**Visit to the regional health service's central store**

They move linen, fluids and consumables between dock, goods lift and shelves, and can't find drivers. They will tender for an autonomous compact pallet stacker: a driverless truck that takes a pallet from the floor, carries it and sets it on a shelf. With their sister stores, plan on 300 a year.

- **Load:** 1,200 kg on 1,200 x 1,000 mm pallets, taken from the short side, load centre at 600 mm. Each pallet has two openings 100 mm high, from 75 to 375 mm either side of its centre line, with no boards across the floor.
- **Lift:** fork tops to at least 1,650 mm, laden, within 20 s. The floor under the shelves is free. Sixty lifts a day, 250 days a year, for ten years.
- **Travel:** at least 1.6 m/s laden. Short ramps of 5%, lips of 6 mm.
- **Room:** the laden truck rides in a lift car 2,000 mm deep, through a door 1,100 mm wide and 2,150 mm high. It turns round in 3,000 mm. The truck itself may weigh 900 kg.
- **Power:** an 8-hour shift. Their wall docks charge 24 V batteries with up to 100 A. Power contacts sit 216 and 310 mm above the floor; two signal pins sit at 263 mm, 80 mm apart. The truck docks empty, and its contacts must be the outermost thing on that side.
- **Surroundings:** indoors, 5 to 35 °C, lint and cardboard dust, staff on foot in the same aisles. ISO 3691-4 applies. Staff must be able to start jobs and stop the truck at the truck itself.

Price class is middle: price weighs heavily in the award, but so do service and spare parts.

Our shop cuts, folds, machines, welds and paints metal. Regular suppliers cast, forge, mould plastics and rubber, form sheet, make springs and gears, heat-treat, and sell hydraulics, drives and electronics.

---

**Where the wheels can go**

The load decides the layout. A counterbalanced truck has 800 mm of body behind the forks in a 2,000 mm lift car. With wheels right at the fork face, the load tips with 1,200 x 0.6 = 720 kg m. A 900 kg truck with its mass at mid-body resists with 360. Legs outside the pallet need 1,000 mm plus two rollers of 70, which is more than the 1,100 door.

So the legs run inside the forks and enter the pallet with them. Each fork is an inverted channel 182 wide, 680 across the pair. That puts each from 158 to 340 mm off centre, inside the openings. The leg is a box 110 wide, 9 clear of the fork's ribs on each side. Lowered fork tops stand at 85, under the 100 opening.

The load rollers are centred 710 behind the fork face, so the load's centre lies 110 inside the wheelbase of 1,060. Payload alone puts 1,200 x 950 / 1,060 = 1,075 kg on them. With the truck's share I estimate 6.4 kN a leg. Four polyurethane rollers of 80 x 70 carry it in two rocking pairs, and their tops stand in windows in the fork blades. A pair swings 5.4° each way, or 8.5 mm between rollers, enough for the 6 mm lips.

**One wheel that drives and steers**

The load rollers don't swivel, so the truck must turn about a point on their line. Two fixed driven wheels at the front would scrub. One steered wheel on the centre line can stand square to the truck and swing it about the rollers. Its range is ±95°.

Laden, the truck weighs 1,980 kg. With a rolling resistance of 2%, the 230 mm tyre needs 1,980 x 9.81 x 0.02 x 0.115 = 45 N m on the level, and about 156 on the 5% ramp. A 4.3 N m servo motor through 20:1 at 93% gives 80 N m continuous and 240 peak. Its 3,320 rpm makes 166 at the wheel, or 2 m/s.

For steering, I take the whole front load, about 6.6 kN, on a tyre 75 wide: 0.6 x 6,600 x 0.075 / 4 = 74 N m to turn it on the spot. A 27 N m gear motor through 18 and 90 teeth gives 130. The unit hangs in a bought crossed roller bearing. Its seat and both pinions' pilots are cut in one set-up after the deck is welded, because the gear's backlash must absorb the centring errors.

A castor on each side steadies the body. Rigid castors could lift the driven tyre in a hollow, so each rides on two guide pins and two preloaded springs, with 12 mm of travel.

**Lifting past the door height**

A single-stage mast must reach 410 above the fork tops for its upper carriage rollers: 2,060 at a lift of 1,650. The navigation lidar has to see over it and needs about 118 more, which breaks the 2,150 door. Two stages solve this. The inner mast rises 880, and two leaf chains over sheaves double that. Closed, the mast stands at 1,414.

One central cylinder would load the top crossmember 208 mm from each chain. Two side cylinders cut that lever to 112 and leave the middle free for the fork cable and the height encoder. With a carriage of about 140 kg and an inner mast of about 80, the cylinders push 2 x 13.2 + 0.8 = 27 kN, or 108 bar on two 40 mm bores. The pack is set for 140. Rubber mounts hold the barrels near their tops, so the 28 mm rods count as pinned over 943 mm. They buckle at about 70 kN and carry 14 each.

Each guide roller of the inner mast takes about 11.8 x 750 / 320 / 2 = 14 kN. The track pressure is then near what rolled S355 channel bears, so the channels are a place to watch.

**Fork heels**

Each fork takes 5.9 kN at 600 mm, 3.5 kN m at its root. A blade of 6 mm can't carry that alone. Two ribs of 12 and two heel plates of 15 pass into the 30 mm carriage plate and are welded from both faces. Their top edges turn up in a throat of radius 35, which moves the weld away from the sharpest corner. I estimate about 200 N/mm² there and 260,000 rated lifts, against 150,000 asked.

**Plate, sheet and formed covers at 300 a year**

The chassis, masts and carriage are mostly laser-cut S355 plate and sawn channel, welded together. Threads and reamed seats in the plates are made in jigs. Castings would need patterns and still need the same machining. Most brackets are folded sheet.

The hood, skirt and console fascia are vacuum formed from 5 mm ABS. Injection tools of this size don't pay at 300. Forming asks for open shapes, rounded edges and 3° of draft on the skirt's ends. Steel sleeves in the skirt take the screws' force. Pins, sheaves, the ring gear and its driving pinion are made of C45. The drive unit, cylinders, power pack, bearings and electronics are bought, except one small board that fuses and switches the 24 V logic supply.

**Sharing the aisle with people**

Two safety scanners hang at the low front corners, and a touch edge runs round the bumper. Three safety encoders report speed, steering angle and fork height. The truck may do 2 m/s only bumper first with forks under 305 mm. Forks first or raised, it gets 0.3 m/s. The brake is spring-applied, and a holding valve keeps the load up.

**Leads that turn and rise**

The motor's leads stand in a free loop 570 long between two clips. At 95° that is 167° a metre, within torsion cable rated for 180. The fork cable hangs in an energy chain of radius 75. Hoses go only to the fixed cylinder barrels.

**Power and dust**

The battery holds 24 x 200 = 4.8 kWh, a mean of 600 W over the shift. The truck's charging contacts stand on an acetal block 475 from the centre line, 35 outside the bumper. The power contacts stay dead until the signal pins report the dock. Two fans cool the controls, with foam behind the panel vents against lint.

**Building and reaching it**

The welded chassis gets its rollers first. The steering bearing, gear and gearbox go up from below, and the motor comes down on top. The cylinders stand in place before the mast, with the carriage inside it, is lowered over them. Power pack, controls and battery follow, then scanners, bumper, skirt and sensor column. Hood, speaker and side panels go on last, so they come off first for service. The battery slides out sideways on acetal strips, and a stop screw halts it after 85 mm.

**Check against the brief**

- Payload 1,200 kg: to be tested, since the fork root and the mast tracks work near their limits.
- Pallet openings: met, 35 mm clear outside each fork and 15 above. Pallets 800 wide with outer blocks 600 apart won't fit.
- Fork height: met, 1,844 mm.
- Lift time: met by calculation. 9 l/min moves the forks at about 119 mm/s, so the way from 85 to 1,650 takes 13 s.
- Ten years of lifts: to be tested.
- Speed: met, 2 m/s bumper first. Forks first it crawls, because no scanner covers the space beyond the fork tips. Safety-rated sensors must watch that space, laden and empty, and stop the truck for people; where the load won't blind them has to be worked out.
- Ramp: peak torque met, 240 N m against 156, and 7 mm stays under the legs at the crest. The climb takes about twice the continuous torque, so whether the motor stays cool enough has to be worked out from the length of their ramps, which we must ask for. Grip of the single driven tyre is to be tested.
- Lips: the travel is there, 8.5 mm at the rollers and 12 at the castors. Missed from a standstill: with two load rollers against a 6 mm lip, the laden truck needs 2 x 3.2 x 0.62 = 4 kN of push, and the driven wheel gives at most 240 / 0.115 = 2.1 kN. It has to cross lips rolling, which is to be tested. Stopped against one, it must back off 300 mm by itself and take a run at 0.3 m/s. That gives it 1,980 x 0.3² / 2 = 89 J, and lifting the four rollers by 6 mm takes 4 x 3.2 x 6 = 77. Continuous torque alone pulls with 80 / 0.115 = 696 N, of which rolling takes 388, and the other 308 reach that speed in 89 / 308 = 0.29 m.
- Lift car and door: met, 1,750 long (1,768 with the pallet), 915 wide (1,000 with the pallet), 1,950 high.
- Turning: met, 2,628 mm.
- Mass: met, 780 kg.
- Dock: met, with power contacts at 216 and 310 mm, signal contacts at 263, 80 apart, and all of them 35 outside the bumper. The charging lead is fused at 125 A for their 100.
- Shift of 8 hours, temperature and dust: to be tested.
- ISO 3691-4: missed forks first, as long as nothing stops the truck for people beyond the fork tips. The rest is to be tested, above all braking on one wheel and side stability at full lift, since the legs are only 498 apart.
- Starting and stopping at the truck: met at the console, with a stop button beside the mast on each side. With one on the dock side only, staff on the other side would have to go round the truck to stop it. The buttons' heads end 440 from the centre line, level with the bumper.
- Price class: not costed.
- Service and spare parts: not shown yet. Hood and panels come off first, but service times and a priced list of spares have to be worked out, with the truck's own price, before the tender.

**Open points**

The model that follows doesn't have these yet:

- Sensors for the space beyond the fork tips: they hold up release.
- Run-up at lips: a matter of programming, which can follow but must be in before the lips are tested.

design.py (build123d, millimetres) builds the pieces and their assembly, and ends with product, the parts list, where each made piece names the folder of its shop programs. Its other words: bodies: what moves as one, the first standing still; joins: how the copies of a body hold; joints: a tree, each at 0 in the pose drawn; stops: copies that meet at the end of a range; couples: gears, screws, belts and cables; rolls: how it runs on the floor; springs: their two ends; cables: drawn only; order: each copy with the way it comes from, and how far; show: about six seconds of the product at work; along: threaded on before the wire is fixed; carries: the load of its use; yearly: how many are made in a year; spec: the ratings, loads, sizes and flows of such a product; drives: what moves each axis; tools: tool points with their payload; unit: two parts of one bought reducer or screw. Part 1 of 5:

FILE: design.py
"""Autonomous compact pallet stacker, 1200 kg. x runs from the bumper to the fork tips; -y is the charging side, called near."""

import math
from functools import cache

from build123d import *


LENGTH, WIDTH, HEIGHT = 1750, 915, 1950
SIDES = (-1, 1)
SIDE = 425  # half width of the body
CLEAR = {3: 3.4, 4: 4.5, 5: 5.5, 6: 6.6, 8: 9, 10: 11, 12: 13.5}  # clearance holes
PITCH = {3: 0.5, 4: 0.7, 5: 0.8, 6: 1, 8: 1.25, 10: 1.5, 12: 1.75}

# Covers. The spine is the side profile of the shell's crease: (x, z, corner radius); insets are measured from it.
SPINE = [(41, 160), (57, 1000, 420), (284, 1214, 140), (560, 1229)]
COVER_T, BOND = 5, 0.15  # formed wall, glue line
CROWN, CREASE_Y, CREASE_R, LIP_R = 6, 392, 19, 10
BAND = (422.5, 35)  # outer edge of the bevel: y, inset
LIP = (424, 46)  # the forming flange leaves a lip of 1 at the side seam
PANEL_INSET, FRAME_INSET, DOOR_INSET = 56, 58, 88
SHELL_Z, SHELL_X = 338, 430  # lower and rear edge
SHELL_NOTCH = [(310, 36), (343, 36), (343, 324), (391, 372)]  # round the cables and the mast stays
SHELL_WINDOW = (190, 942, 1188)  # half width, bottom, top
TOOLING_HOLES = [(s * 90, z) for s in SIDES for z in (420, 860)]  # under the fascia
CONSOLE_AT, CONSOLE_LEAN = (48, 0, 951), 26  # lower edge of the pod's rim
POD_W, POD_H, POD_R, POD_DEEP, POD_EDGE, POD_ROOT = 366, 305, 22, 110, 13, 5
POD_FLARE = (48, 48, 10)  # at the sides, below, above
FASCIA_EDGE = [(127, -682), (250, -62), (303, 326)]  # half width, and place up the console's slope
FASCIA_R = 20  # the edge is routed square, without a bevel
PAN_W, PAN_H, PAN_DEEP, PAN_SUNK, PAN_T = 334, 272, 20, 22, 2
SCREEN_V, SCREEN, SCREEN_GLASS, SCREEN_BODY = 170, (276, 176, 9), (219, 136), (250, 156, 38)
SCREEN_SCREWS = [(a * 132, b * 70) for a in SIDES for b in SIDES]
BUTTON_V, BUTTON_HOLE = 50, 22.3
KEY_U, SELECTOR_U, STOP_U, PILOT_U = -116, -80, 86, 134
BEZEL, BUTTON_L, MUSHROOMS = (29.5, 9), 45, {"console": (30, 24), "side": (40, 36)}  # diameter and height
BUTTON_U = {"white": [-48], "blue": [-16, 16], "yellow": [48]}
ARM_Y, ARM_T, ARM_V, ARM_Z, ARM_FOOT = 150, 4, (110, 215), (1045, 1105), 196
ARM_SCREWS = [(182, 1058), (182, 1092)]
SKIRT_X, SKIRT_END, SKIRT_Z, SKIRT_R, SKIRT_BEVEL, SKIRT_EDGE, SKIRT_DRAFT = 24, 97, (100, 335), 40, 12, 14, 3
SKIRT_NOTCH, SKIRT_NOTCH_R = (130, 196, 158), 20  # half width at its foot, height there, half width at the top
SKIRT_SCREWS = {8: [(s * 217, z) for s in SIDES for z in (119, 210)], 10: [(s * 167, 135) for s in SIDES]}
SKIRT_SIDE_SCREW = (77, 284)
SLEEVE, SLEEVE_PROUD = {6: 9, 8: 12, 10: 14}, 0.2  # steel sleeves, a little longer than the plastic is thick, take the screws' force
GUARD_T, GUARD_Y, GUARD_END, GUARD_TOP, GUARD_R = 3, 241, 211, 240, 36
GUARD_STUDS = [(275, -40), (335, 40)]  # y, and height from the guard's middle
SEAM_GAP = 2
PANEL_T, PANEL_REAR, PANEL_TAIL = 2, 428, (497, 198)
VENT_Z, VENT_PITCH, VENT_W, VENT_REAR, VENT_RISE = 866, 22, 9, 336, 4
VENT_LENGTHS = (158, 154, 149, 142, 134, 124, 113, 100, 84, 66, 44)
FILTER_T, FILTER_Z, FILTER_REAR = 5, (842, 1098), 346
LATCH_AT, PANEL_SCREW, BUMPER_SCREW = (405, 1132), (406, 729), (239, 120)
PANEL_PINS, PANEL_PIN, PANEL_PIN_HOLE = [(390, 450), (390, 1080)], (6, 25), 8.5  # the far panel hangs on them once it is undone
CLIP_T, CLIP_W, CLIP_Y, CLIP_END, CLIP_SCREW = 3, 50, 398, 86, 75  # bonded into the shell
CLIP_AT = [(0, 260), (0, 590), (1, 215)]  # straight of the spine, distance along it

# Charging block
CHARGE_AT, CHARGE, CHARGE_POCKET = (313, 263), (184, 148, 49), (100, 124, 22, 12)
CHARGE_STEP = (24, 1, 5)  # height of the root, inset of the face, its corners
CONTACT_T, CONTACT_SUNK, CONTACT_R, CONTACT_PLAY = 6, 3, 4, 0.2
POWER_CONTACT, POWER_AT, POWER_SCREWS = (172, 42), [(0, -47), (0, 47)], (-66, 0, 66)
SIGNAL_CONTACT, SIGNAL_AT, SIGNAL_SCREWS = (60, 22), [(-40, 0), (40, 0)], (-19, 19)
CHARGE_SCREWS, CHARGE_SINK, BLIND = [(-82, 0), (82, 0)], (13, 8), {4: 12, 5: 12, 6: 16}  # counterbore; depths of blind threads
BLOCK_SLEEVE, BLOCK_WASHER = CHARGE[2] - CHARGE_SINK[1] + SLEEVE_PROUD, (6.4, 12, 1.6)
CHARGE_WAYS = {12: [(-30, -33), (-30, 33)], 8: [(-32, 0), (32, 0)]}  # for the leads, which are brazed to the backs of the contacts
CHARGE_WINDOW = (96, 82)

# Bumper and corner scanners
BUMPER_Y, BUMPER_R, BUMPER_Z, BUMPER_T, BUMPER_END = 440, 78, (36, 60), 25, 225
CARRIER_T, CARRIER_TOP, CARRIER_END = 4, 64, 254
CARRIER_SCREWS = [(s * 172, 77) for s in SIDES]
SCANNER_AT, SCANNER_W, SCANNER_Z = (76, 372), 56, (56, 70, 104, 160)  # cap, optics, case, top
SCANNER_SCREWS = [(s * 16, 135) for s in SIDES]
HANGER_T, HANGER_W, HANGER_SCREW = 6, 50, 14

# Chassis: the covers hide it
FRAME_T = 8
FRAME_Y = SIDE - PANEL_T - FRAME_T
BULKHEAD_X, BULKHEAD_T, BULKHEAD_Z = 355, 15, (20, 50, 1160, 1262, 1297)
MAST_BAY = BULKHEAD_X + BULKHEAD_T
HOSE_WAYS, CABLE_WAY, FORK_WAY = [(130, 515), (78, 515)], (-132, 580), (-160, 1182)
DECK_Z, DECK_T, DECK_FRONT, DECK_BORE = 305, 15, 50, 150
DECK_TOP = DECK_Z + DECK_T
DECK_WAYS = [(95, -215), (95, 215), (134, -345)]
CABLE_WAY_D = 36
APRON_X, APRON_T, APRON_Y, APRON_TOP, APRON_NOTCH = SKIRT_X + COVER_T, 10, 355, 318, (188, 176)
TOE_GUARD = (186, 40)  # half width and lower edge of the apron: narrow enough for the scanners' fields to meet 26 before the bumper
CASTOR_GUARD_X, CASTOR_GUARD_Y, CASTOR_GUARD_Z, CASTOR_GUARD_T = (268, 332), 378, (56, 130), 5
LEG_Z, LEG_T, LEG_GAP, LEG_END, LEG_WEB_T, LEG_WEB_END = (20, 76), 10, 90, 1385, 12, 1165  # a box 110 wide, 9 a side clear of the fork's ribs
FLOOR_T, FLOOR_END = 25, 505
SLIP, GUIDE_PLAY = 0.02, 0.06  # clearances, off the shaft
ROLLER_D, ROLLER_W, ROLLER_X, AXLE_D = 80, 70, (1215, 1305), 20
BOGIE_X, ROCKER_T, ROCKER_R, ROCKER_TAIL, BOGIE_SWING = sum(ROLLER_X) / 2, 8, 22, (105, 2, 14), 5.4  # the tail's reach, underside and top; it stops on the leg's webs
ROCKER_Y, AXLE_END = ROLLER_W / 2 + 1, 16
BOGIE_PIN, BOGIE_GROOVE, BOGIE_BUSH = 25, (23.5, 5.2), (15, 17)  # the groove takes the tip of a set screw
STEER_X = 200
CASTOR_Y, CASTOR_D, CASTOR_W, CASTOR_TRAIL, CASTOR_H = 290, 115, 55, 35, 150
CASTOR_SCREWS = [(a * 40, b * 30) for a in SIDES for b in SIDES]
SHOE, SHOE_T, GUIDE_X, GUIDE_D, GUIDE_THREAD, CASTOR_TRAVEL = (190, 90), 12, 70, 20, 28, 12  # the travel takes a step of 10
BUSH = (23, 21.5, 30, 1.5)  # outside, length, flange, its thickness
GUIDE_TUBE, GUIDE_Z = (30, 4), (CASTOR_H + SHOE_T + CASTOR_TRAVEL + BUSH[3], DECK_TOP + 4)
SPRING_D, SPRING_WIRE, SPRING_COILS, SPRING_FREE = 44, 5, 9, 185
SPRING_L = DECK_Z - CASTOR_H - SHOE_T
GUIDE_TOP = GUIDE_Z[1] + BUSH[3]
GUIDE_L = GUIDE_TOP - CASTOR_H - SHOE_T

# Drive and steering unit
WHEEL_D, WHEEL_W, TREAD, WHEEL_BOLTS, WHEEL_PCD, HUB_Y = 230, 75, 22, 5, 80, (8, 22)
AXLE_Z = WHEEL_D / 2
GEARBOX_Z, LAYSHAFT_Y = (237, 263), 72
TAPER_Y, TAPER = (36, 98), (30, 62, 17.25)  # bearings 30206
BEVEL_RATIO, HELICAL_RATIO = 4, 5
MODULE, GEAR_TEETH, PINION_TEETH, GEAR_T, GEAR_LAND, GEAR_BORE, BACKLASH, ROOT_R = 3, 90, 18, 18, 2, 90, 0.3, 1.2
MESH = MODULE * (GEAR_TEETH + PINION_TEETH) / 2
PINION_Z, PINION_T, PINION_HUB, PINION_H = 264, 18, 40, 36
STEER_ANGLE, SENSE_ANGLE, STEER_RANGE = 90, -48, 95  # places of the two pinions round the gear
STEER_SHAFT, STEER_KEY, KEYWAY_DEEP, SENSE_SHAFT, SENSE_FLAT = 16, 5, 2.3, 10, 4.5
STEER_FLANGE, SENSE_FLANGE = (80, 32, 50), (64, 25, 36)  # square, screws from the middle, pilot
DOG_R, STOP_BLOCK, SWITCH_DROP = 117, (16, 30, 22), 27
SWITCH_OVER, STOP_OVER = 7, 19  # degrees past the range: the dog's edge trips a switch only beyond full lock
GEAR_GUARD, GEAR_GUARD_Z, GEAR_GUARD_BORE = (47, BULKHEAD_X - 1, 197), 254, 284  # front, rear, half width
GEAR_GUARD_SCREWS = [(x, s * 210) for x in (140, 280) for s in SIDES]
SLEW = (90, 210, 25)  # bore, outside, width
SLEW_RACE, SLEW_PCI, SLEW_PCO, SLEW_N = 147.5, 112, 187, 12
SLEW_SEAT = 3  # depth of the recess that centres the bearing; it and the pinions' pilots are cut in one set-up, after welding
SEAT_PLAY, SPIGOT_PLAY = 0.15, 0.1  # the ring gear floats 0.18 at most; its backlash takes 0.41
SLEW_TOP = DECK_Z + SLEW_SEAT
SLEW_Z = SLEW_TOP - SLEW[2]
ADAPTOR_HUB, ADAPTOR_D, ADAPTOR_Z, ADAPTOR_BORE, ADAPTOR_SINK, MOTOR_PCD = 134, 190, (17, 32), 60, (14, 8.5), 168
REGISTER = (75, 10)  # the adaptor's spigot in the gearbox: with the motor's pilot it holds the first mesh within 0.02
MOTOR_Z = SLEW_TOP + ADAPTOR_Z[1]
MOTOR_D, MOTOR_L, MOTOR_SHAFT, MOTOR_TIP = 146, 220, 20, 14
KEYS = {MOTOR_TIP: (5, 2.3), MOTOR_SHAFT: (6, 2.8)}  # DIN 6885: width, depth in the hub
BRAKE_D, BRAKE_L, BRAKE_PCD, BRAKE_FLANGE = 128, 48.4, 112, 9
TERMINAL_BOX, MOTOR_ARM_SCREWS = 100, [(-5, MOTOR_L - 50), (-5, MOTOR_L - 25)]  # its face, from the motor's axis
LOOP_Y, LOOP_Z, LOOP_TOP = -135, (700, 655), 930  # the motor's leads stand in a loop, 570 long, between a clip on the motor and one on the bulkhead
LEAD_CLIP, LEAD_ARM = (22, 28, 15, 2, 19), (30, 4)  # bore, outside, width, tab, screw from the middle; the arms' width and thickness

# Mast
MAST_REAR, MAST_DEEP, MAST_FLANGE, MAST_WALL = 517, 95, 47, 12
OUTER_Y, INNER_Y, CHEEK_Y, CHEEK_T = 360, 309, 258, 15  # backs of the channels, outer face of the carriage cheeks
MAST_FRONT, MAST_X = MAST_REAR - MAST_DEEP, MAST_REAR - MAST_DEEP / 2
OUTER_TOP, INNER_Z, HEAD_T = 1332, (80, 1389), 25
MAST_ROLLERS, CARRIAGE_ROLLERS = (102, 422), (118, 460)
GUIDE_ROLLER, STUB_SPIGOT = (70.5, 4.5, 38.5), 25  # diameter, start and end from the stub's seat
STAY_T, STAY_Z, STAY_Y, WEB_END, COLLAR_X = 8, (1200, BULKHEAD_Z[3]), (255, 320), 470, 402
GUSSET_T, GUSSET_Z, GUSSET_Y = 20, 26, (316, OUTER_Y + STAY_T)  # thickness, lower edge and ends of the slope: it carries an outer channel's rear flange into the leg
GUSSET_X = MAST_REAR - GUSSET_T
STAY_PLUGS = [(275, s * 19) for s in SIDES]  # holes for plug welds, from the stay's middle
CROSSHEAD = [(388, 65), (353, 205), (353, 381), (470, 381), (470, 325), (MAST_REAR, 325)]
EYE_AT = (408, 245)  # threads for lifting eyes
ROD_PAD, ROD_PAD_T, ROD_BALL, ROD_SEAT, ROD_CUSHION = (356, 418, 116), 15, 16, (15, 26), 4  # front, rear, width; the rod's ball end rocks in a countersink
TIE_Z, TIE_T, TIE_Y = (95, 295), 6, 284
RAIL_X, RAIL_Z, RAIL_T, RAIL_SCREWS, MAST_SWITCH_Z = (478, 511), (1211, 1413), 6, (1302, 1320), 1360
RAIL_Y, MAST_SWITCH_X, MAST_SWITCH = OUTER_Y + STAY_T, 491, (26, 40, 35)
MAST_FLAG, FLAG_LEAD, LOW_STROKE = (474, 500, 20), 20, 110  # front, rear and thickness of the flags; the near one shows forks under 305, the far one the end of lift
TOP_LEAD, RAIL_SLOT = 2, 10  # the stroke that is left when the top switch trips; slots under the rail's screw heads set it
STOP_AT, STOP_BOX, STOP_T = (365, -404, 1284), (333, 405, 57), 4  # near stop button, whose head ends level with the bumper; front, rear and height of its bracket
STOP_SCREWS = [(424, -8), (424, 8)]  # even about the button, so that the bracket fits both sides
LIFT_HEIGHT, FORK_TOP = 1844, 85
STROKE = (LIFT_HEIGHT - FORK_TOP) / 2
RAM_AT, RAM_BORE, RAM_D, ROD_D, RAM_L, RAM_SPIGOT = (396, 320), 40, 48, 28, 1225, 16  # the barrel stands on a spigot, without screws
RAM_LUG, RAM_LUG_T, RAM_CUSHION = (50, 1190), 10, (24, 7, 16)  # inboard, and height: rubber holds the barrel against buckling, and lets it follow the mast
RAM_BREATHER = (12, 8, 4)  # diameter, height and passage of the filter plug that vents the rod side, under the gland
CHAIN_Y, CHAIN_H = 208, 12
SHEAVE_X, SHEAVE_Z, SHEAVE_Y = 435, 1325, (-CHAIN_Y, CHAIN_Y)
SHEAVE_D, SHEAVE_TREAD, SHEAVE_W, SHEAVE_GROOVE, SHEAVE_PIN, PIN_END = 100, 78, 30, 21, 25, 4
CHAIN_R = (SHEAVE_TREAD + CHAIN_H) / 2
LUG_T, LUG_Z, ANCHOR_Z, EAR_T, EAR_GAP = 20, 900, 250, 10, 32
PIN_SEAT = EAR_GAP / 2 + EAR_T + 0.3  # the circlip grooves clear the welded ears
ANCHOR_SET, ANCHOR_STUD, ANCHOR_H = 25, 70, 40  # an anchor stands off its lug, so that the chain can be taken up
ANCHOR_SLOT, ANCHOR_PIN = (4.5, 4.25), 5.1  # width and place, for the two packs of an inner link of LH0844, laced 4 x 4 (ISO 4347)
CIRCLIP = (23.9, 1.3, 1.2)  # DIN 471 25: groove, its width, the clip's thickness
PRESS, SEAT = 0.04, 0.02  # interference of a bush, and of a bearing's outer ring (N7)
BEARING = {"6204": (20, 28.6, 47, 14), "6205": (25, 33.6, 52, 15)}  # bore, inner ring, outside, width
WIRE_AT, WIRE_SCREWS = (472, -120), [(0, -40), (0, 40)]  # draw-wire encoder
WIRE_END, WIRE_STUD = (10, 12), (6, 10)  # the wire clips into a socket under the anchor bar: across flats and height; thread and length
DRAG_X, DRAG_Y, DRAG_Z, DRAG_LOOP, DRAG = 388, (-100, 50), (1190, 430), 280, (24, 40, 3)  # energy chain: fixed and moving end, middle of its loop; side, length and wall of an end link
DRAG_SCREWS, DRAG_ARM_T, DRAG_ARM_SCREWS = [(0, s * 10) for s in SIDES], 6, [(10, 0), (-15, 0)]

# Carriage and forks
FORK_L, FORK_W, FORK_H, FORK_T, FORK_R, FORK_Y = 1200, 182, 55, 6, 7.5, 249
FORK_X = LENGTH - FORK_L
HEEL_L, HEEL_W, HEEL_T, HEEL_Z, TAPER_L, TIP_W = 260, 136, 15, (36, 77), 138, 72
WINDOW = (160, 104)
RIB_T, RIB_Y, RIB_L = 12, 64, 1025
TENON, WELD_GAP = 24, 2  # blade, ribs and heel plates pass into the carriage plate, and are welded through from both of its faces
HEEL_R, SHANK = 35, 40  # ribs and heel plates turn up into the carriage plate: the radius of their throat, dressed smooth, and the height above their top edge
ROOT_Y, ROOT_FLARE = RIB_Y - WELD_GAP, 20  # the blade's root lies between the throats
NOSE_L, NOSE_W, NOSE_H, NOSE_SCREWS = 90, (178, 101), 44, [(69, s * y) for y in (28, 47) for s in SIDES]
PHOTOCELL, PHOTOCELL_THREAD = (18, 66), 30
LEAD_D, LEAD_PLAY, LEAD_Z = 4, 0.2, FORK_TOP - FORK_T - NOSE_H / 2
LEAD_TIE, LEAD_TIE_HOLE, LEAD_TIE_X = (2.5, 1.1, 4.5), (5, 4.5), range(340, 851, 170)  # width, thickness and head; the hole and its height above the lead
CARRIAGE_T, CARRIAGE_Y, CARRIAGE_Z, CARRIAGE_R = 30, 398, (38, 350), 45
CARRIAGE_X = FORK_X - CARRIAGE_T
BACKREST_T, BACKREST_Y, BACKREST_TOP = 20, 350, 528
CAMERA_Z, CAMERA, CAMERA_SCREW = 310, (96, 30, 28), 58
HUB_AT, HUB, HUB_SCREW, GRIP_X, GRIP_D = (130, CAMERA_Z), (50, 64, 52), 40, 500, 22  # sensor hub; an M12 plug passes the hole under it
FLAP_AT, FLAP, FLAP_TUBE, FLAP_LUG_T = (478, 222), (100, 4), (12, 1.5), 10  # hinged behind the carriage plate
FLAP_NOSE, FLAP_WINDOW = (575, 130, 85), (54, 62, 175)  # face, top and bottom; half width, sill and top
FLAP_TOP, FLAP_SWITCH_X, FLAP_GAP = FLAP_AT[1] - FLAP_TUBE[0] / 2, 504, 2
FLAP_SPRING_X, FLAP_SPRING = 448, (15, 1.8, 9, 46)  # outside, wire, coils, free length: 17 N at the nose
FLAP_REACH = (FLAP_NOSE[0] - FLAP_AT[0], FLAP_AT[1] - FLAP_NOSE[2])
FLAP_SWING = round(math.degrees(math.atan2(*FLAP_REACH) - math.acos((FLAP_AT[1] - FLAP_WINDOW[1]) / math.hypot(*FLAP_REACH))), 1)  # to the window's sill

# Battery, power pack and controls
TRAY_X, TRAY_Y, TRAY_TOP, TRAY_T = (160, 342), (-413, -156), 355, 4
SLIDE, SLIDE_X, SLIDE_SUNK, SLIDE_SCREWS = (20, 250, 5), 69, 2, [(0, s * 100) for s in SIDES]  # acetal strips, in grooves of the battery's base
BATTERY, BATTERY_FOOT, BATTERY_FOOT_T = (205, 232, 520), [(s * 30, -128) for s in SIDES], 9  # eight cells of 174 x 54 x 207, four abreast in two tiers
BATTERY_AT = (BULKHEAD_X - BATTERY[0] / 2, TRAY_Y[1] - BATTERY[1] / 2, TRAY_TOP + SLIDE[2] - SLIDE_SUNK)
BATTERY_STOP, BATTERY_PULL = (-255, 780), 85  # a screw in a groove ends the pull while the battery still stands on its tray
BATTERY_POSTS = [(-65, 70), (-65, 15), (-65, -80)]  # plus, minus, CAN
BATTERY_SCREWS = [(-200, 825), (-255, 825)]
PACK_AT, PACK_SCREWS = (282, 260, 600), [(210, 635), (250, 635)]
TANK, TANK_Y, TANK_T, TANK_NECK = (136, 168, 240), 36, 3, 80  # 4.8 litres; the cylinders draw 2.2
PACK_PORTS, PACK_COILS, PACK_POSTS = [(15, 17), (15, 53)], [(30, 35), (-25, 35)], [(-30, -18), (-30, 18)]
FAN_AT, FAN, FAN_HOLES, FAN_Y, FAN_T, FAN_WIRE = (270, 955), (120, 25), 105, 406, 2, 1.8
FAN_SCREWS = [(382, -35), (382, 35)]
PLATE_X, PLATE_T = 340, 10
PLATE_OUTLINE = [(-170, 690), (152, 690), (152, 885), (350, 885), (350, 1150), (-350, 1150), (-350, 885), (-170, 885)]  # seen from the front
PLATE_SCREWS = [(-5, 705), (-338, 897), (203, 897), (-180, 1135), (180, 1135)]
UNITS = {  # places on the plate; width, height and depth; counts of fins, power studs and sockets
    "Traction drive": ([(80, 790)], (140, 170, 65), (10, 5, 6)),
    "Pump controller": ([(-92, 790)], (130, 150, 60), (9, 3, 6)),
    "Steering drive": ([(-272, 968)], (100, 130, 45), (7, 0, 7)),
    "Contactor": ([(240, 945), (312, 945)], (56, 90, 60), (0, 2, 1)),
    "Main fuse": ([(70, 945)], (44, 110, 35), (0, 2, 0)),
    "Charge fuse": ([(172, 945)], (44, 110, 35), (0, 2, 0)),
    "Precharge unit": ([(121, 945)], (52, 90, 40), (0, 0, 4)),
    "Logic fuse": ([(22, 935)], (40, 80, 35), (0, 2, 0)),
    "Steering fuse": ([(-190, 945)], (40, 80, 35), (0, 2, 0)),
    "Converter": ([(275, 1085)], (120, 100, 40), (9, 0, 3)),
    "Computer": ([(55, 1072)], (170, 130, 50), (14, 0, 11)),
    "Safety controller": ([(-90, 1078)], (110, 116, 60), (0, 0, 20)),
    "Ethernet switch": ([(-272, 1100)], (120, 76, 30), (0, 0, 6)),
}
STUD_H, SOCKET_DEEP, SOCKET_ROW = 10, 8, 22
FUSE_STUDS = {"Main fuse": 50.8, "Charge fuse": 50.8, "Logic fuse": 30, "Steering fuse": 30}  # centres of MEGA and MIDI bolt-down fuses (ISO 8820-5)
BOARD_AT, BOARD, BOARD_LIFT, PLUG_H = (-80, 942), (140, 80, 1.6, 3), 10, 9
BOARD_HOLES = [(x, s * y) for x, y in ((-64, 34), (0, 20), (64, 34)) for s in SIDES]
BOARD_PLUGS = {"supply": (-48, 31), "switch": (-28, 31), "safety": (-8, 31), "computer": (12, 31), "control": (42, 31),
               "far fan": (-48, -31), "brake": (-28, -31), "spots": (-8, -31), "lamp": (18, -31), "near fan": (46, -31)}

# Sensor column and head
COLUMN_X, COLUMN_Y, COLUMN_DEEP, COLUMN_T, COLUMN_Z = 221, 96, 42, 3, (1330, 1830)
COLUMN_CORNER, HEAD_WAY_Z, COLUMN_LIP = 22, 1802, 10
COLUMN_HOLES, COLUMN_EAR, FOOT_HOLES = [(s * 82, 1446) for s in SIDES], (30, 1425, 1452), [(320, 1238), (320, 1261)]
COVER_Z, COVER_LIP, COVER_SCREWS = (1368, 1802), 20, [(30, 1460), (30, 1735)]
FOOT_T, BASE_T, BASE_Y, BASE_Z = 6, 8, 127, 1227
FOOT_OUTLINE = [(227, 1430), (263, 1430), (263, 1356, 22), (BULKHEAD_X - BASE_T, 1356, 28), (BULKHEAD_X - BASE_T, BASE_Z), (311, BASE_Z), (311, 1310, 6), (227, 1314)]
BASE_SCREWS = [(s * 70, z) for s in SIDES for z in (1243, 1281)]
SPEAKER_AT, SPEAKER, SPEAKER_SCREWS = (223, 1274), (96, 84, 84), [(68, -16), (68, 16)]
HEAD_L, HEAD_H, SHEET_T = 141, 60, 2
HEAD_Z = COLUMN_Z[1] + SHEET_T
SLOT, SLOT_LEAN, SLOT_DROP, FRONT_SLOTS, SIDE_SLOTS = (38, 9), 27, 29, (5, 33), (-114, -87)
LIDAR_X, LIDAR, LIDAR_CONE = 141, (104, 84, 42), (56, 76)
LIDAR_SCREWS = [(a * 38, b * 28) for a in SIDES for b in SIDES]
SPOT_WAY_D = 8
GIMBAL_L, GIMBAL_W, GIMBAL_Z, GIMBAL_TAB, GIMBAL_TAB_X, WAY_D = 116, 100, (22, 41), (76, 40), 30, 20
LAMP_Z, SHELF_T, SHELF_L, LAMP_SCREW = 1771, 4, 120, 33
SPOT, SPOT_REACH, SPOT_ARM, SPOT_SCREW = (50, 50, 56), 41, 24, 11
SPOT_SIDE, SPOT_FRONT, SPOT_DIP, SPOT_WAY = (168, 1787), 1603, (42, 35), 24
ANTENNA, ANTENNA_Z, ANTENNA_SCREWS = (44, 13, 106), 1644, [(13, -40), (13, 40)]

FASTENERS = {  # standard, thread, length; those of the wheels, drive unit, mast, carriage and head go in with thread locker
    "Axle screw": ("ISO4026", 5, 20), "Castor screw": ("ISO4762", 8, 20), "Guide screw": ("ISO4762", 10, 25),
    "Slewing screw": ("ISO4762", 8, 30), "Gearbox screw": ("ISO4762", 8, 80), "Motor screw": ("ISO4762", 8, 25),
    "Wheel bolt": ("ISO4762", 12, 25), "Brake screw": ("ISO4762", 6, 70), "Encoder screw": ("ISO4762", 4, 12),
    "Steering screw": ("ISO4762", 6, 20), "Pinion screw": ("ISO4026", 6, 12), "Steering dog": ("ISO4762", 10, 16), "Gear guard screw": ("ISO7380", 5, 10),
    "Ram lug screw": ("ISO7380", 8, 50), "Rod screw": ("ISO4762", 12, 35), "Wire screw": ("ISO4762", 6, 16),
    "Rail screw": ("ISO4762", 6, 25), "Switch screw": ("ISO4762", 4, 25), "Nose screw": ("ISO10642", 5, 16),
    "Carriage screw": ("ISO4762", 5, 12), "Flap pivot": ("ISO4762", 8, 30), "Battery screw": ("ISO4762", 8, 25), "Battery foot screw": ("ISO4762", 8, 20),
    "Flap peg": ("ISO4762", 6, 8), "Spring peg": ("ISO4762", 8, 35), "End link screw": ("ISO7380", 5, 8), "Motor arm screw": ("ISO4762", 5, 12), "Lead clip screw": ("ISO4762", 6, 8),
    "Cable arm screw": ("ISO4762", 6, 20), "Strip screw": ("ISO10642", 4, 10), "Battery stop screw": ("ISO4762", 8, 20),
    "Pack screw": ("ISO4762", 10, 30), "Plate screw": ("ISO4762", 6, 25), "Unit screw": ("ISO4762", 5, 12), "Board screw": ("ISO7380", 3, 6),
    "Bracket screw": ("ISO7380", 5, 10), "Fan screw": ("ISO7380", 4, 10), "Fan guard screw": ("ISO7380", 4, 10), "Arm screw": ("ISO4762", 6, 12), "Screen screw": ("ISO7380", 4, 8),
    "Scanner screw": ("ISO4762", 5, 12), "Hanger screw": ("ISO4762", 6, 25), "Carrier screw": ("ISO7380", 8, 16), "Shell screw": ("ISO10642", 5, 16),
    "Skirt screw": ("ISO7380", 8, 16), "Large skirt screw": ("ISO7380", 10, 16), "Panel screw": ("ISO7380", 8, 10), "Bumper screw": ("ISO7380", 8, 25),
    "Block screw": ("ISO4762", 6, 50), "Power screw": ("ISO10642", 6, 20), "Signal screw": ("ISO10642", 4, 16),
    "Column screw": ("ISO4762", 8, 25), "Gimbal foot screw": ("ISO7380", 4, 8), "Roll screw": ("ISO7380", 4, 8), "Pitch screw": ("ISO7380", 4, 8),
    "Cover screw": ("ISO7380", 4, 10), "Spot bracket screw": ("ISO7380", 4, 10), "Spot screw": ("ISO7380", 4, 8), "Lidar screw": ("ISO7380", 4, 8),
    "Lamp screw": ("ISO7380", 4, 10), "Antenna screw": ("ISO7380", 4, 20), "Speaker screw": ("ISO7380", 5, 10),
}
CAP_HEAD = {4: (7, 3), 5: (8.5, 4), 6: (10, 5), 8: (13, 6), 10: (16, 8), 12: (18, 10)}  # head, key
BUTTON_HEAD = {3: (5.7, 1.65, 2), 4: (7.6, 2.2, 2.5), 5: (9.5, 2.75, 3), 8: (14, 4.4, 5), 10: (17.5, 5.5, 6)}  # head, height, key
NUT = {6: (10, 5.2), 12: (18, 10.8)}  # across flats, height
WELD_NUT, NUT_HOLE, NUT_COLLAR = {4: (9, 3.5), 5: (10, 4), 8: (14, 6.5)}, {4: 6, 5: 7, 8: 10.5}, {4: 0.55, 5: 0.6, 8: 0.9}  # DIN 929: the hole in the sheet takes the centring collar
WELD_NUTS = {"Tray nut": 8, "Carrier nut": 8, "Clip nut": 5, "Column nut": 4, "Cover nut": 4, "Head nut": 4, "Cross nut": 4, "Table nut": 4}  # behind sheet too thin to tap
SINK = 2.24  # countersunk head, in thread diameters

CUT, KEEP = Mode.SUBTRACT, Mode.INTERSECT
UP, DOWN, FORE, AFT, NEAR, FAR = (0, 0, 1), (0, 0, -1), (-1, 0, 0), (1, 0, 0), (0, -1, 0), (0, 1, 0)
CONSOLE = Plane(CONSOLE_AT, x_dir=NEAR, z_dir=(-math.cos(math.radians(CONSOLE_LEAN)), 0, math.sin(math.radians(CONSOLE_LEAN))))


# Sketch and feature helpers

def outline(*corners):
    """A flat outline through corners; a third number rounds that corner."""
    with BuildSketch() as sketch:
        Polygon(*[c[:2] for c in corners], align=None)
        for x, y, *radius in corners:
            if radius:
                fillet(sketch.vertices().sort_by_distance((x, y, 0))[0], radius[0])
    return sketch.sketch


def frame(x0, x1, y0, y1, r=0):
    return outline(*[(x, y, r)[:3 if r else 2] for x, y in ((x0, y0), (x1, y0), (x1, y1), (x0, y1))])


def centred(w, h, r=0, at=(0, 0)):
    return frame(at[0] - w / 2, at[0] + w / 2, at[1] - h / 2, at[1] + h / 2, r)


def both_sides(corners, axis=0):
    """The corners, then their mirror images on the way back."""
    return [*corners, *[(*(-v if k == axis else v for k, v in enumerate(c[:2])), *c[2:]) for c in corners[::-1]]]


def beside(points, distance):
    """The polyline that runs a distance to the right of the given one."""
    ways = [(Vector(b[:2]) - Vector(a[:2])).normalized() for a, b in zip(points, points[1:])]
    normals = [Vector(w.Y, -w.X) for w in ways]
    moved = [Vector(p[:2]) + (a + b) * (distance / (1 + a.dot(b))) for p, a, b in zip(points, normals[:1] + normals, normals + normals[-1:])]
    return [(p.X, p.Y) for p in moved]


def strip(t, r, *points):
    """The section of a bent sheet: the points run along one face, the metal lies to their right; r, or a point's third number, is the inside radius."""
    back = beside(points, t)
    right = [(b[0] - a[0]) * (c[1] - b[1]) < (b[1] - a[1]) * (c[0] - b[0]) for a, b, c in zip(points, points[1:], points[2:])]
    radii = [(*p[2:], r)[0] for p in points[1:]]
    one = [(*p[:2], radius + t * turn) for p, radius, turn in zip(points[1:], radii, right)]
    other = [(*p, radius + t * (not turn)) for p, radius, turn in zip(back[1:], radii, right)]
    return outline(points[0], *one, points[-1], back[-1], *other[::-1], back[0])


def pad(sketch, low, high, mode=Mode.ADD, plane=Plane.XY):
    """Extrudes a sketch between two offsets of a plane."""
    extrude(plane.offset(low) * sketch, high - low, dir=plane.z_dir, mode=mode)


def rounds(d, points, low, high, mode=Mode.ADD, plane=Plane.XY):
    with BuildSketch() as sketch:
        with Locations(*points):
            Circle(d / 2)
    pad(sketch.sketch, low, high, mode, plane)


def boss(d, low, high, mode=Mode.ADD, plane=Plane.XY):
    rounds(d, [(0, 0)], low, high, mode, plane)


def holes(d, points, low=-2000, high=2000, plane=Plane.XY):
    rounds(d, points, low, high, CUT, plane)


def blind(d, points, top, depth, plane=Plane.XY):
    """Blind tapped holes, drilled three pitches deeper, down from an offset of a plane."""
    core, floor = (d - PITCH[d]) / 2, top - depth - 3 * PITCH[d]
    for x, y in points:
        spin([(0, top), (d / 2, top), (d / 2, top - depth), (core, top - depth), (core, floor), (0, floor - 0.6 * core)], CUT, Plane(plane.location * Pos(x, y)))


def countersinks(d, points, top, plane=Plane.XY):
    for x, y in points:
        spin([(0, top), (SINK * d / 2, top), (0, top - SINK * d / 2)], CUT, Plane(plane.location * Pos(x, y)))


def spin(profile, mode=Mode.ADD, plane=Plane.XY):
    """Revolves (radius, height) corners about a plane's normal."""
    revolve(plane.location * (Plane.XZ * outline(*profile)), Axis(plane.origin, plane.z_dir), mode=mode)


def slot(length, width, at=(0, 0), angle=0):
    with BuildSketch() as sketch:
        with Locations(at):
            SlotOverall(length, width, rotation=angle)
    return sketch.sketch


def hexagon(flats):
    with BuildSketch() as sketch:
        RegularPolygon(flats / 2, 6, major_radius=False)
    return sketch.sketch


def polar(radius, angle, centre=(0, 0)):
    return (centre[0] + radius * math.cos(math.radians(angle)), centre[1] + radius * math.sin(math.radians(angle)))


def circle_of(diameter, count, start=0, centre=(0, 0)):
    return [polar(diameter / 2, start + 360 * k / count, centre) for k in range(count)]


def square_of(half, centre=(0, 0)):
    return [(centre[0] + a * half, centre[1] + b * half) for a in SIDES for b in SIDES]


def row_of(count, width, y):
    return [((k - (count - 1) / 2) * width / count, y) for k in range(count)]


def moved(points, to):
    return [(x + to[0], y + to[1]) for x, y in points]


def teeth(count):
    """An involute spur gear of 20 degrees, with a tooth on +x."""
    pitch = MODULE * count / 2
    base, root, tip = pitch * math.cos(math.radians(20)), pitch - 1.25 * MODULE, pitch + MODULE
    roll = lambda r: math.tan(a := math.acos(min(base / r, 1))) - a
    half = lambda r: math.degrees((math.pi * MODULE - BACKLASH) / (4 * pitch) + roll(pitch) - roll(r))
    start = max(base, root)
    flank = (start, (start + tip) / 2, tip)
    with BuildSketch() as sketch:
        with BuildLine():
            for angle in (360 * k / count for k in range(count)):
                for s in SIDES:
                    ThreePointArc(*[polar(r, angle + s * half(r)) for r in flank])
                    if start > root:
                        Line(polar(root, angle + s * half(root)), polar(start, angle + s * half(start)))
                ThreePointArc(*[polar(tip, angle + s * half(tip)) for s in (-1, 0, 1)])
                ThreePointArc(polar(root, angle + half(root)), polar(root, angle + 180 / count), polar(root, angle + 360 / count - half(root)))
        make_face()
        fillet([v for v in sketch.vertices() if math.hypot(v.X, v.Y) < root + 0.01], ROOT_R)
    return sketch.sketch


# Places. Plates are drawn flat, in the two coordinates of the product that they lie in.

def level(z):
    return Pos(0, 0, z)


def along(y):
    """For a plate drawn in x and z, with its thickness toward -y."""
    return Plane.XZ.offset(-y).location


def across(x):
    """For a plate drawn in y and z, with its thickness toward +x."""
    return Plane.YZ.offset(x).location


def pair(inner, t):
    return [along(-inner), along(inner + t)]


def facing(at, way, x_dir=None):
    return Plane(at, x_dir=x_dir or (AFT if way[0] == 0 else NEAR), z_dir=way).location


def on(places, points, z=0, flip=False):
    """Places for screws: the points, at height z of each place."""
    places = places if isinstance(places, list) else [places]
    return [place * Pos(x, y, z) * Rot(180 * flip, 0, 0) for place in places for x, y in points]


# Covers

def side_profile(inset):
    """All that lies behind the spine by more than the inset, as seen from the side."""
    (x0, z0), knee, brow, (x1, z1) = beside(SPINE, inset)
    return outline((x0, 0), (x0, z0), (*knee, SPINE[1][2] - inset), (*brow, SPINE[2][2] - inset), (x1, z1), (x1, 0))


def spine_plane(straight, distance):
    """Square to a straight of the spine: x across the truck, y into it."""
    a, b = (Vector(x, 0, z) for x, z, *_ in SPINE[straight:straight + 2])
    way = (b - a).normalized()
    return Plane(a + way * distance, x_dir=NEAR, z_dir=way)


def hood_section(under):
    """The shell's cross-section, filled, a distance under its outer face."""
    side = [(CREASE_Y, 0), BAND, LIP, (LIP[0] + 40, LIP[1] + 40)]
    with BuildSketch() as sketch:
        with BuildLine():
            Polyline(*both_sides(side))
            ThreePointArc((-CREASE_Y, 0), (0, -CROWN), (CREASE_Y, 0))
        make_face()
        fillet(sketch.vertices().filter_by_position(Axis.Y, LIP[1], LIP[1] + 1), LIP_R)
        fillet(sketch.vertices().filter_by_position(Axis.Y, -1, BAND[1] + 1), CREASE_R)
        if under:
            offset(amount=-under, kind=Kind.INTERSECTION)
    return sketch.sketch


def along_spine(section):
    with BuildLine(Plane.XZ) as path:
        FilletPolyline(*[c[:2] for c in SPINE], radius=[c[2] for c in SPINE[1:-1]])
    with BuildPart() as hood:
        sweep(spine_plane(0, 0) * section, path.wire())
    return hood.part


def shell_notch():
    return outline(*both_sides([*[(*c, 9) for c in SHELL_NOTCH], (SHELL_X, SHELL_NOTCH[-1][1]), (SHELL_X, 2 * SIDE), (2 * SHELL_X, 2 * SIDE)], axis=1))


def shell_window():
    return frame(-SHELL_WINDOW[0], SHELL_WINDOW[0], *SHELL_WINDOW[1:], 15)


def shell_wall():
    with BuildSketch() as wall:
        add(hood_section(0))
        add(hood_section(COVER_T), mode=CUT)
        add(frame(-SIDE, SIDE, -2 * CROWN, PANEL_INSET), mode=KEEP)
    return along_spine(wall.sketch)


def make_shell():
    with BuildPart() as shell:
        add(shell_wall())
        split(bisect_by=Plane.XY.offset(SHELL_Z))
        pad(shell_notch(), SHELL_WINDOW[1], HEIGHT, CUT)
        pad(shell_window(), 0, SHELL_NOTCH[0][0], CUT, Plane.YZ)
        holes(CLEAR[5], TOOLING_HOLES, plane=Plane.YZ)
    return shell.part


def fascia_body(under):
    """The fascia, filled, a distance under its outer face, in the console's frame."""
    radius = (CREASE_Y ** 2 + CROWN ** 2) / (2 * CROWN)
    rise, half, deep = BOND + COVER_T - under, CREASE_Y - 40, POD_DEEP + 15
    edge = radius - CROWN - math.sqrt((radius + rise) ** 2 - half ** 2)
    with BuildSketch() as skin:
        with BuildLine():
            Polyline((half, edge), (half, deep), (-half, deep), (-half, edge))
            ThreePointArc((-half, edge), (0, -CROWN - rise), (half, edge))
        make_face()
    side, below, above = (under * math.hypot(1, flare / POD_DEEP) for flare in POD_FLARE)
    rim = lambda f: frame(-POD_W / 2 - f * POD_FLARE[0] + side, POD_W / 2 + f * POD_FLARE[0] - side, -f * POD_FLARE[1] + below, POD_H + f * POD_FLARE[2] - above, POD_R - under)
    with BuildPart() as body:
        loft([Pos(0, 0, -POD_DEEP) * rim(1), Pos(0, 0, -under) * rim(under / POD_DEEP)], ruled=True)
        fillet(body.edges().group_by(Axis.Z)[-1], POD_EDGE - under)
        add(CONSOLE.location.inverse() * along_spine(skin.sketch))
        fillet([e for e in body.edges(Select.NEW) if e.center().Z > 1 - POD_DEEP], POD_ROOT + under)
    return body.part


def fascia_outline():
    with BuildSketch() as sketch:
        with BuildLine():
            for s in SIDES:
                ThreePointArc(*[(s * u, v) for u, v in FASCIA_EDGE])
            for u, v in FASCIA_EDGE[::2]:
                Line((-u, v), (u, v))
        make_face()
        fillet(sketch.vertices(), FASCIA_R)
    return sketch.sketch


def fascia_window():
    return centred(PAN_W + 4, PAN_H + 4, 5, (0, POD_H / 2))


def make_fascia():
    with BuildPart() as fascia:
        add(fascia_body(0))
        add(fascia_body(COVER_T), mode=CUT)
        pad(fascia_outline(), -SIDE, COVER_T, KEEP)
        pad(fascia_window(), -PAN_DEEP, COVER_T, CUT)
    return fascia.part


def skirt_notch():
    foot, z, top = SKIRT_NOTCH
    return outline(*both_sides([(foot, z, SKIRT_NOTCH_R), (2 * top - foot, 2 * SKIRT_Z[1] - z)]))


def skirt_body(under):
    """The skirt, filled, a distance under its outer face, and running past its trimmed edges."""
    lean, past, (foot, z, top) = math.tan(math.radians(SKIRT_DRAFT)), 10, SKIRT_NOTCH
    _, root, shoulder, end = beside([(0, z), (foot, z), (top, SKIRT_Z[1]), (2 * SIDE, SKIRT_Z[1])], -past)
    with BuildPart() as body:
        pad(outline(*both_sides([(SKIRT_X + under, SIDE - (SKIRT_END - SKIRT_X - under) * lean - under, SKIRT_R - under), (SKIRT_END + past, SIDE + past * lean - under)], axis=1)), 0, HEIGHT)
        pad(outline(*both_sides([(*root, SKIRT_NOTCH_R - past), (*shoulder, 2 * SKIRT_BEVEL + past), end, (end[0], SKIRT_Z[0] - past)])), 0, 2 * SKIRT_END, KEEP, Plane.YZ)
        rim = lambda: [e for e in body.faces().sort_by(Axis.X)[0].edges() if e.center().Z > SKIRT_Z[0] and e.bounding_box().size.Y > 1]
        chamfer(rim(), SKIRT_BEVEL + past + under * math.tan(math.radians(22.5)))
        fillet(rim(), SKIRT_EDGE - under)
    return body.part


def skirt_outline():
    z, y = GUARD_TOP + SEAM_GAP, GUARD_Y - SEAM_GAP
    return outline(*both_sides([(y, SKIRT_Z[0]), (y, z, 4), (2 * SIDE, z), (2 * SIDE, SKIRT_Z[1])]))


def skirt_side(s):
    """The drafted outer face of a skirt end, at its screw."""
    x, z = SKIRT_SIDE_SCREW
    lean = math.radians(SKIRT_DRAFT)
    return Plane((x, s * (SIDE - (SKIRT_END - x) * math.tan(lean)), z), x_dir=(-s * math.cos(lean), -math.sin(lean), 0), z_dir=(-math.sin(lean), s * math.cos(lean), 0))


def make_skirt():
    with BuildPart() as skirt:
        add(skirt_body(0))
        add(skirt_body(COVER_T), mode=CUT)
        pad(skirt_outline(), 0, SKIRT_END, KEEP, Plane.YZ)
        pad(skirt_notch(), 0, SKIRT_END, CUT, Plane.YZ)
        for d, points in SKIRT_SCREWS.items():
            holes(SLEEVE[d], points, plane=Plane.YZ)
        for s in SIDES:
            boss(SLEEVE[8], -2 * COVER_T, COVER_T, CUT, skirt_side(s))
    return skirt.part


def make_shell_clip():
    """Bonded to the inside of the shell's bevel"""
    (y0, i0), (y1, i1) = beside([BAND, (CREASE_Y, 0)], COVER_T + BOND)
    inset = lambda y: i0 + (i1 - i0) * (y - y0) / (y1 - y0)
    with BuildPart() as clip:
        pad(strip(CLIP_T, CLIP_T, (FRAME_Y, CLIP_END), (FRAME_Y, inset(FRAME_Y)), (CLIP_Y, inset(CLIP_Y))), -CLIP_W / 2, CLIP_W / 2)
        holes(NUT_HOLE[5], [(CLIP_SCREW, 0)], plane=Plane.YZ)
    return clip.part


def clip_screws():
    return [(p.X, p.Z) for p in (spine_plane(*at).from_local_coords((0, CLIP_SCREW, 0)) for at in CLIP_AT)]


def side_panel(charging):
    low, step = SKIRT_Z[0], (GUARD_END + SEAM_GAP, GUARD_TOP + SEAM_GAP)
    with BuildPart() as panel:
        pad(side_profile(PANEL_INSET), 0, PANEL_T)
        pad(outline((0, step[1]), step, (step[0], low), (PANEL_TAIL[0], low), PANEL_TAIL, (PANEL_REAR, PANEL_TAIL[1]), (PANEL_REAR, HEIGHT), (0, HEIGHT)), 0, PANEL_T, KEEP)
        for k, length in enumerate(VENT_LENGTHS):
            pad(slot(length, VENT_W, polar(length / 2, 180 + VENT_RISE, (VENT_REAR, VENT_Z + k * VENT_PITCH)), VENT_RISE), 0, PANEL_T, CUT)
        holes(CLEAR[8], [LATCH_AT, PANEL_SCREW, BUMPER_SCREW])
        if charging:
            pad(centred(CHARGE[0] + 2, CHARGE[1] + 2, 1, CHARGE_AT), 0, PANEL_T, CUT)
    return panel.part


def make_near_panel():
    return side_panel(True)


def make_far_panel():
    return side_panel(False)


def make_vent_filter():
    with BuildPart() as mat:
        pad(side_profile(DOOR_INSET + 2), 0, FILTER_T)
        pad(frame(0, FILTER_REAR, *FILTER_Z), 0, FILTER_T, KEEP)
    return mat.part


def make_corner_guard():
    half, x, y = (GUARD_TOP - SKIRT_Z[0]) / 2, APRON_X - GUARD_T, SIDE - 1
    with BuildPart() as guard:
        pad(strip(GUARD_T, GUARD_R, (x, GUARD_Y), (x, y), (GUARD_END, y)), -half, half)
    return guard.part


def make_bumper_carrier():
    x, y, low = BUMPER_T, BUMPER_Y - BUMPER_T, BUMPER_Z[0]
    band = strip(CARRIER_T, BUMPER_R - BUMPER_T - CARRIER_T, (CARRIER_END, -y), (x, -y), (x, y), (CARRIER_END, y))
    with BuildPart() as carrier:
        pad(band, low, CARRIER_TOP)
        for at, z in CARRIER_SCREWS:
            pad(frame(at - 14, at + 14, low, z + 14), x, x + CARRIER_T, plane=Plane.YZ)
        for s in SIDES:
            pad(frame(2 * BUMPER_SCREW[0] - CARRIER_END, CARRIER_END, low, BUMPER_SCREW[1] + 15), s * y - CARRIER_T * (s > 0), s * y + CARRIER_T * (s < 0), plane=Plane.XZ)
        holes(CLEAR[8], CARRIER_SCREWS, 0, 2 * x, Plane.YZ)
        holes(NUT_HOLE[8], [BUMPER_SCREW], plane=Plane.XZ)
    return carrier.part


def make_touch_edge():
    with BuildPart() as edge:
        pad(strip(BUMPER_T, BUMPER_R - BUMPER_T, (BUMPER_END, -BUMPER_Y), (0, -BUMPER_Y), (0, BUMPER_Y), (BUMPER_END, BUMPER_Y)), *BUMPER_Z)
        rims = edge.edges().filter_by(Plane.XY)
        fillet([e for e in rims if (p := e.position_at(0.5)).X < 1 or abs(p.Y) > BUMPER_Y - 1 or e.geom_type == GeomType.CIRCLE and e.radius > BUMPER_R - 1], 5)
    return edge.part

def make_panel_latch():
    with BuildPart() as latch:
        pad(slot(40, 20, angle=90), 0, 4)
        fillet(latch.edges().group_by(Axis.Z)[-1], 2)
        pad(slot(26, 6, angle=90), 2, 4, CUT)
        boss(8, -PANEL_T - FRAME_T, 0)
    return latch.part


# Charging block

def charging_face():
    return centred(*[v - 2 * CHARGE_STEP[1] for v in CHARGE[:2]], CHARGE_STEP[2])


def make_charging_block():
    w, h, t = CHARGE
    floor = t - CONTACT_SUNK
    with BuildPart() as block:
        pad(centred(w, h), 0, CHARGE_STEP[0])
        pad(charging_face(), CHARGE_STEP[0], t)
        pad(centred(*CHARGE_POCKET[:2], CHARGE_POCKET[3]), 0, CHARGE_POCKET[2], CUT)
        for size, places, screws, d in ((POWER_CONTACT, POWER_AT, POWER_SCREWS, 6), (SIGNAL_CONTACT, SIGNAL_AT, SIGNAL_SCREWS, 4)):
            for x, y in places:
                pad(centred(*[v + 2 * CONTACT_PLAY for v in size], CONTACT_R + CONTACT_PLAY, (x, y)), floor, t, CUT)
                blind(d, [(x + s, y) for s in screws], floor, BLIND[d])
        for d, points in CHARGE_WAYS.items():
            holes(d, points)
        holes(SLEEVE[6], CHARGE_SCREWS)
        holes(CHARGE_SINK[0], CHARGE_SCREWS, t - CHARGE_SINK[1], t)
    return block.part


def contact(size, screws, d):
    with BuildPart() as bar:
        pad(centred(*size, CONTACT_R), 0, CONTACT_T)
        holes(CLEAR[d], [(x, 0) for x in screws])
        countersinks(d, [(x, 0) for x in screws], CONTACT_T)
    return bar.part


def make_power_contact():
    return contact(POWER_CONTACT, POWER_SCREWS, 6)


def make_signal_contact():
    return contact(SIGNAL_CONTACT, SIGNAL_SCREWS, 4)


# Console

def make_console_pan():
    w, h, t = PAN_W / 2, PAN_H / 2, PAN_T
    with BuildPart() as pan:
        pad(strip(t, t, (w, PAN_DEEP), (w, 0), (-w, 0), (-w, PAN_DEEP)), 2.5 * t - h, h - 2.5 * t, plane=Plane.XZ)
        pad(strip(t, t, (h, PAN_DEEP), (h, 0), (-h, 0), (-h, PAN_DEEP)), 2.5 * t - w, w - 2.5 * t, plane=Plane.YZ)
        screen, row = (0, SCREEN_V - POD_H / 2), BUTTON_V - POD_H / 2
        pad(centred(SCREEN_BODY[0] + 1, SCREEN_BODY[1] + 1, 1, screen), 0, t, CUT)
        holes(CLEAR[4], moved(SCREEN_SCREWS, screen))
        holes(BUTTON_HOLE, [(u, row) for u in control_places()])
    return pan.part


def control_places():
    return [KEY_U, SELECTOR_U, *[u for us in BUTTON_U.values() for u in us], PILOT_U, STOP_U]


def console_arm(s):
    """Carries the console from the electrical plate"""
    low, high = ((p.X, p.Z) for p in (CONSOLE.from_local_coords((0, v, -PAN_SUNK)) for v in ARM_V))
    root = PLATE_X - 6 * ARM_T
    with BuildPart() as arm:
        pad(strip(ARM_T, ARM_T, (PLATE_X, ARM_FOOT), (PLATE_X, ARM_Y), (root, ARM_Y)), *ARM_Z)
        pad(outline(low, (root, ARM_Z[0]), (root, ARM_Z[1]), high), -ARM_Y - ARM_T, -ARM_Y, plane=Plane.XZ)
        holes(CLEAR[6], ARM_SCREWS, plane=Plane.YZ)
        if s < 0:
            mirror(about=Plane.XZ, mode=Mode.REPLACE)
    return arm.part


def make_near_console_arm():
    return console_arm(-1)


def make_far_console_arm():
    return console_arm(1)


def make_screen():
    with BuildPart() as screen:
        pad(centred(*SCREEN[:2], 5), 0, SCREEN[2])
        chamfer(screen.edges().group_by(Axis.Z)[-1], 1.5)
        pad(centred(*[v + 2 for v in SCREEN_GLASS]), SCREEN[2] - 3, SCREEN[2], CUT)
        pad(centred(*SCREEN_BODY[:2], 4), -SCREEN_BODY[2], 0)
        holes(4, SCREEN_SCREWS, 0, 7.5)
    return screen.part


def make_screen_glass():
    with BuildPart() as glass:
        pad(centred(*SCREEN_GLASS), SCREEN[2] - 3, SCREEN[2] - 2)
    return glass.part


def operator(*head):
    """The head of a control, on a switch body for the 22.3 hole of IEC 60947-5-1."""
    spin([(0, -BUTTON_L), (10, -BUTTON_L), (10, -18), (11, -18), (11, BEZEL[1]), *head, (0, head[-1][1])])


def make_push_button():
    with BuildPart() as button:
        operator((14.5, BEZEL[1]), (14.5, 13, 2))
    return button.part


def make_selector():
    with BuildPart() as knob:
        operator((14, BEZEL[1]), (14, 13))
        pad(slot(27, 8, angle=90), 13, 24)
    return knob.part


def make_key_switch():
    with BuildPart() as key:
        operator((13, BEZEL[1]), (13, 17))
        pad(outline((-4, 17), (4, 17), (13, 26, 4), (13, 44, 8), (-13, 44, 8), (-13, 26, 4)), -2.5, 2.5, plane=Plane.YZ)
    return key.part


def make_pilot_lamp():
    with BuildPart() as lamp:
        operator((12, BEZEL[1]), (12, 10), (8, 10), (8, 14, 3))
    return lamp.part


def make_stop_button(size):
    d, top = MUSHROOMS[size]
    with BuildPart() as button:
        operator((13, BEZEL[1]), (13, top / 2), (d / 2, top / 2, 1.5), (d / 2, top, d / 5))
    return button.part


def make_stop_collar():
    with BuildPart() as collar:
        spin([(11.05, 0), (28, 0), (28, 2), (15, 6), (15, BEZEL[1]), (11.05, BEZEL[1])])
    return collar.part


def make_ring_nut():
    with BuildPart() as nut:
        pad(hexagon(26), -PAN_T - 6, -PAN_T)
        holes(22, [(0, 0)])
    return nut.part

# Chassis

def fan_screws(s):
    return [(s * y, FAN_AT[1] + z) for y, z in FAN_SCREWS]


def ram_lug_screws():
    return [(s * (RAM_AT[1] - RAM_LUG[0]), RAM_LUG[1]) for s in SIDES]


def make_bulkhead():
    foot, sill, shoulder, top, post = BULKHEAD_Z
    leg, stay = FORK_Y + LEG_GAP / 2 + LEG_T + 6, STAY_Y[1] - 10
    with BuildPart() as plate:
        pad(outline(*both_sides([(leg, foot), (leg, sill, 6), (FRAME_Y, sill), (FRAME_Y, shoulder), (stay, shoulder, 10), (stay, top), (BASE_Y, top, 6), (BASE_Y, post, 6)])), 0, BULKHEAD_T)
        holes(CABLE_WAY_D, [CABLE_WAY, FORK_WAY, *HOSE_WAYS])
        holes(CLEAR[8], BASE_SCREWS + BATTERY_SCREWS)
        holes(CLEAR[10], PACK_SCREWS)
        holes(6, [(-u, z) for u, z in PLATE_SCREWS])
        holes(5, fan_screws(-1) + fan_screws(1))
        holes(8, [*ram_lug_screws(), BATTERY_STOP])
    return plate.part


def pinion_at(angle):
    return polar(MESH, angle, (STEER_X, 0))


def steering_switches():
    """Over the dog on the ring gear, beyond each end of the steering range."""
    return [polar(DOG_R, STEER_ANGLE + s * (STEER_RANGE + SWITCH_OVER), (STEER_X, 0)) for s in SIDES]


def guide_places():
    return [(STEER_X + a * GUIDE_X, s * CASTOR_Y) for s in SIDES for a in SIDES]


def scanner_place(s):
    return Pos(SCANNER_AT[0], s * SCANNER_AT[1]) * Rot(0, 0, s * 135)


def hanger_screws():
    return [(p.X, p.Y) for p in ((scanner_place(s) * Pos(0, a * HANGER_SCREW)).position for s in SIDES for a in SIDES)]


def pilots():
    return [(pinion_at(STEER_ANGLE), STEER_FLANGE), (pinion_at(SENSE_ANGLE), SENSE_FLANGE)]


def deck_plate(allowance=0):
    front, notch = APRON_X + APRON_T, APRON_NOTCH[0]
    with BuildPart() as deck:
        pad(outline(*both_sides([(DECK_FRONT, notch - 10), (front, notch), (front, FRAME_Y, 30), (BULKHEAD_X, FRAME_Y)], axis=1)), 0, DECK_T)
        holes(DECK_BORE, [(STEER_X, 0)])
        holes(8, circle_of(SLEW_PCO, SLEW_N, 15, (STEER_X, 0)))
        holes(12, steering_switches())
        holes(5, GEAR_GUARD_SCREWS)
        for at, (_, screws, pilot) in pilots():
            holes(pilot - allowance, [at])
            holes(6, square_of(screws, at))
        holes(GUIDE_TUBE[0] + 0.4, guide_places())
        holes(CLEAR[6], hanger_screws())
        holes(CABLE_WAY_D, DECK_WAYS)
    return deck.part


def make_deck():
    with BuildPart() as deck:
        add(deck_plate())
        holes(SLEW[1] + SEAT_PLAY, [(STEER_X, 0)], 0, SLEW_SEAT)  # for the outer ring of an RU148
    return deck.part


def guard_places():
    middle = level((SKIRT_Z[0] + GUARD_TOP) / 2)
    return [middle * Rot(180, 0, 0), middle]


def stud_places():
    return [place * facing((APRON_X, y, z), AFT) for place in guard_places() for y, z in GUARD_STUDS]


def make_apron():
    low, (y, z), (notch, sill) = SKIRT_Z[0] + 2, TOE_GUARD, APRON_NOTCH
    with BuildPart() as apron:
        pad(outline(*both_sides([(y, z, 8), (y, low, 8), (APRON_Y, low), (APRON_Y, APRON_TOP), (notch, APRON_TOP), (notch, sill, 10)])), 0, APRON_T)
        holes(8, SKIRT_SCREWS[8] + CARRIER_SCREWS)
        holes(10, SKIRT_SCREWS[10])
        holes(8.5, [(p.position.Y, p.position.Z) for p in stud_places()])
    return apron.part


def side_frame(s):
    """Drawn in x and z; the countersinks face outward."""
    (tail, top), sill, low = PANEL_TAIL, BULKHEAD_Z[1], SKIRT_Z[0] + 2
    step = (GUARD_END + 4, GUARD_TOP + 4)
    with BuildSketch() as door:
        add(side_profile(DOOR_INSET))
        add(frame(0, BULKHEAD_X + 1, DECK_TOP + 10, HEIGHT), mode=KEEP)
        fillet([*door.vertices().group_by(Axis.Y)[0], door.vertices().sort_by(Axis.Y)[-1]], 12)
    with BuildPart() as plate:
        pad(side_profile(FRAME_INSET), 0, FRAME_T)
        pad(outline((0, step[1]), (*step, 4), (step[0], low), (338, low, 4), (348, sill), (tail - 2, sill), (tail - 2, top - 2), (PANEL_REAR - 2, top - 2, 4), (PANEL_REAR - 2, HEIGHT), (0, HEIGHT)), 0, FRAME_T, KEEP)
        pad(door.sketch, 0, FRAME_T, CUT)
        holes(8, [LATCH_AT, PANEL_SCREW])
        holes(CLEAR[8], [BUMPER_SCREW])
        holes(CLEAR[5], clip_screws())
        countersinks(5, clip_screws(), FRAME_T)
        if s < 0:
            pad(centred(*CHARGE_WINDOW, 12, CHARGE_AT), 0, FRAME_T, CUT)
            holes(6, moved(CHARGE_SCREWS, CHARGE_AT))
        else:
            holes(PANEL_PIN_HOLE, PANEL_PINS)
            mirror(about=Plane.XY.offset(FRAME_T / 2), mode=Mode.REPLACE)
    return plate.part


def make_near_side_frame():
    return side_frame(-1)


def make_far_side_frame():
    return side_frame(1)
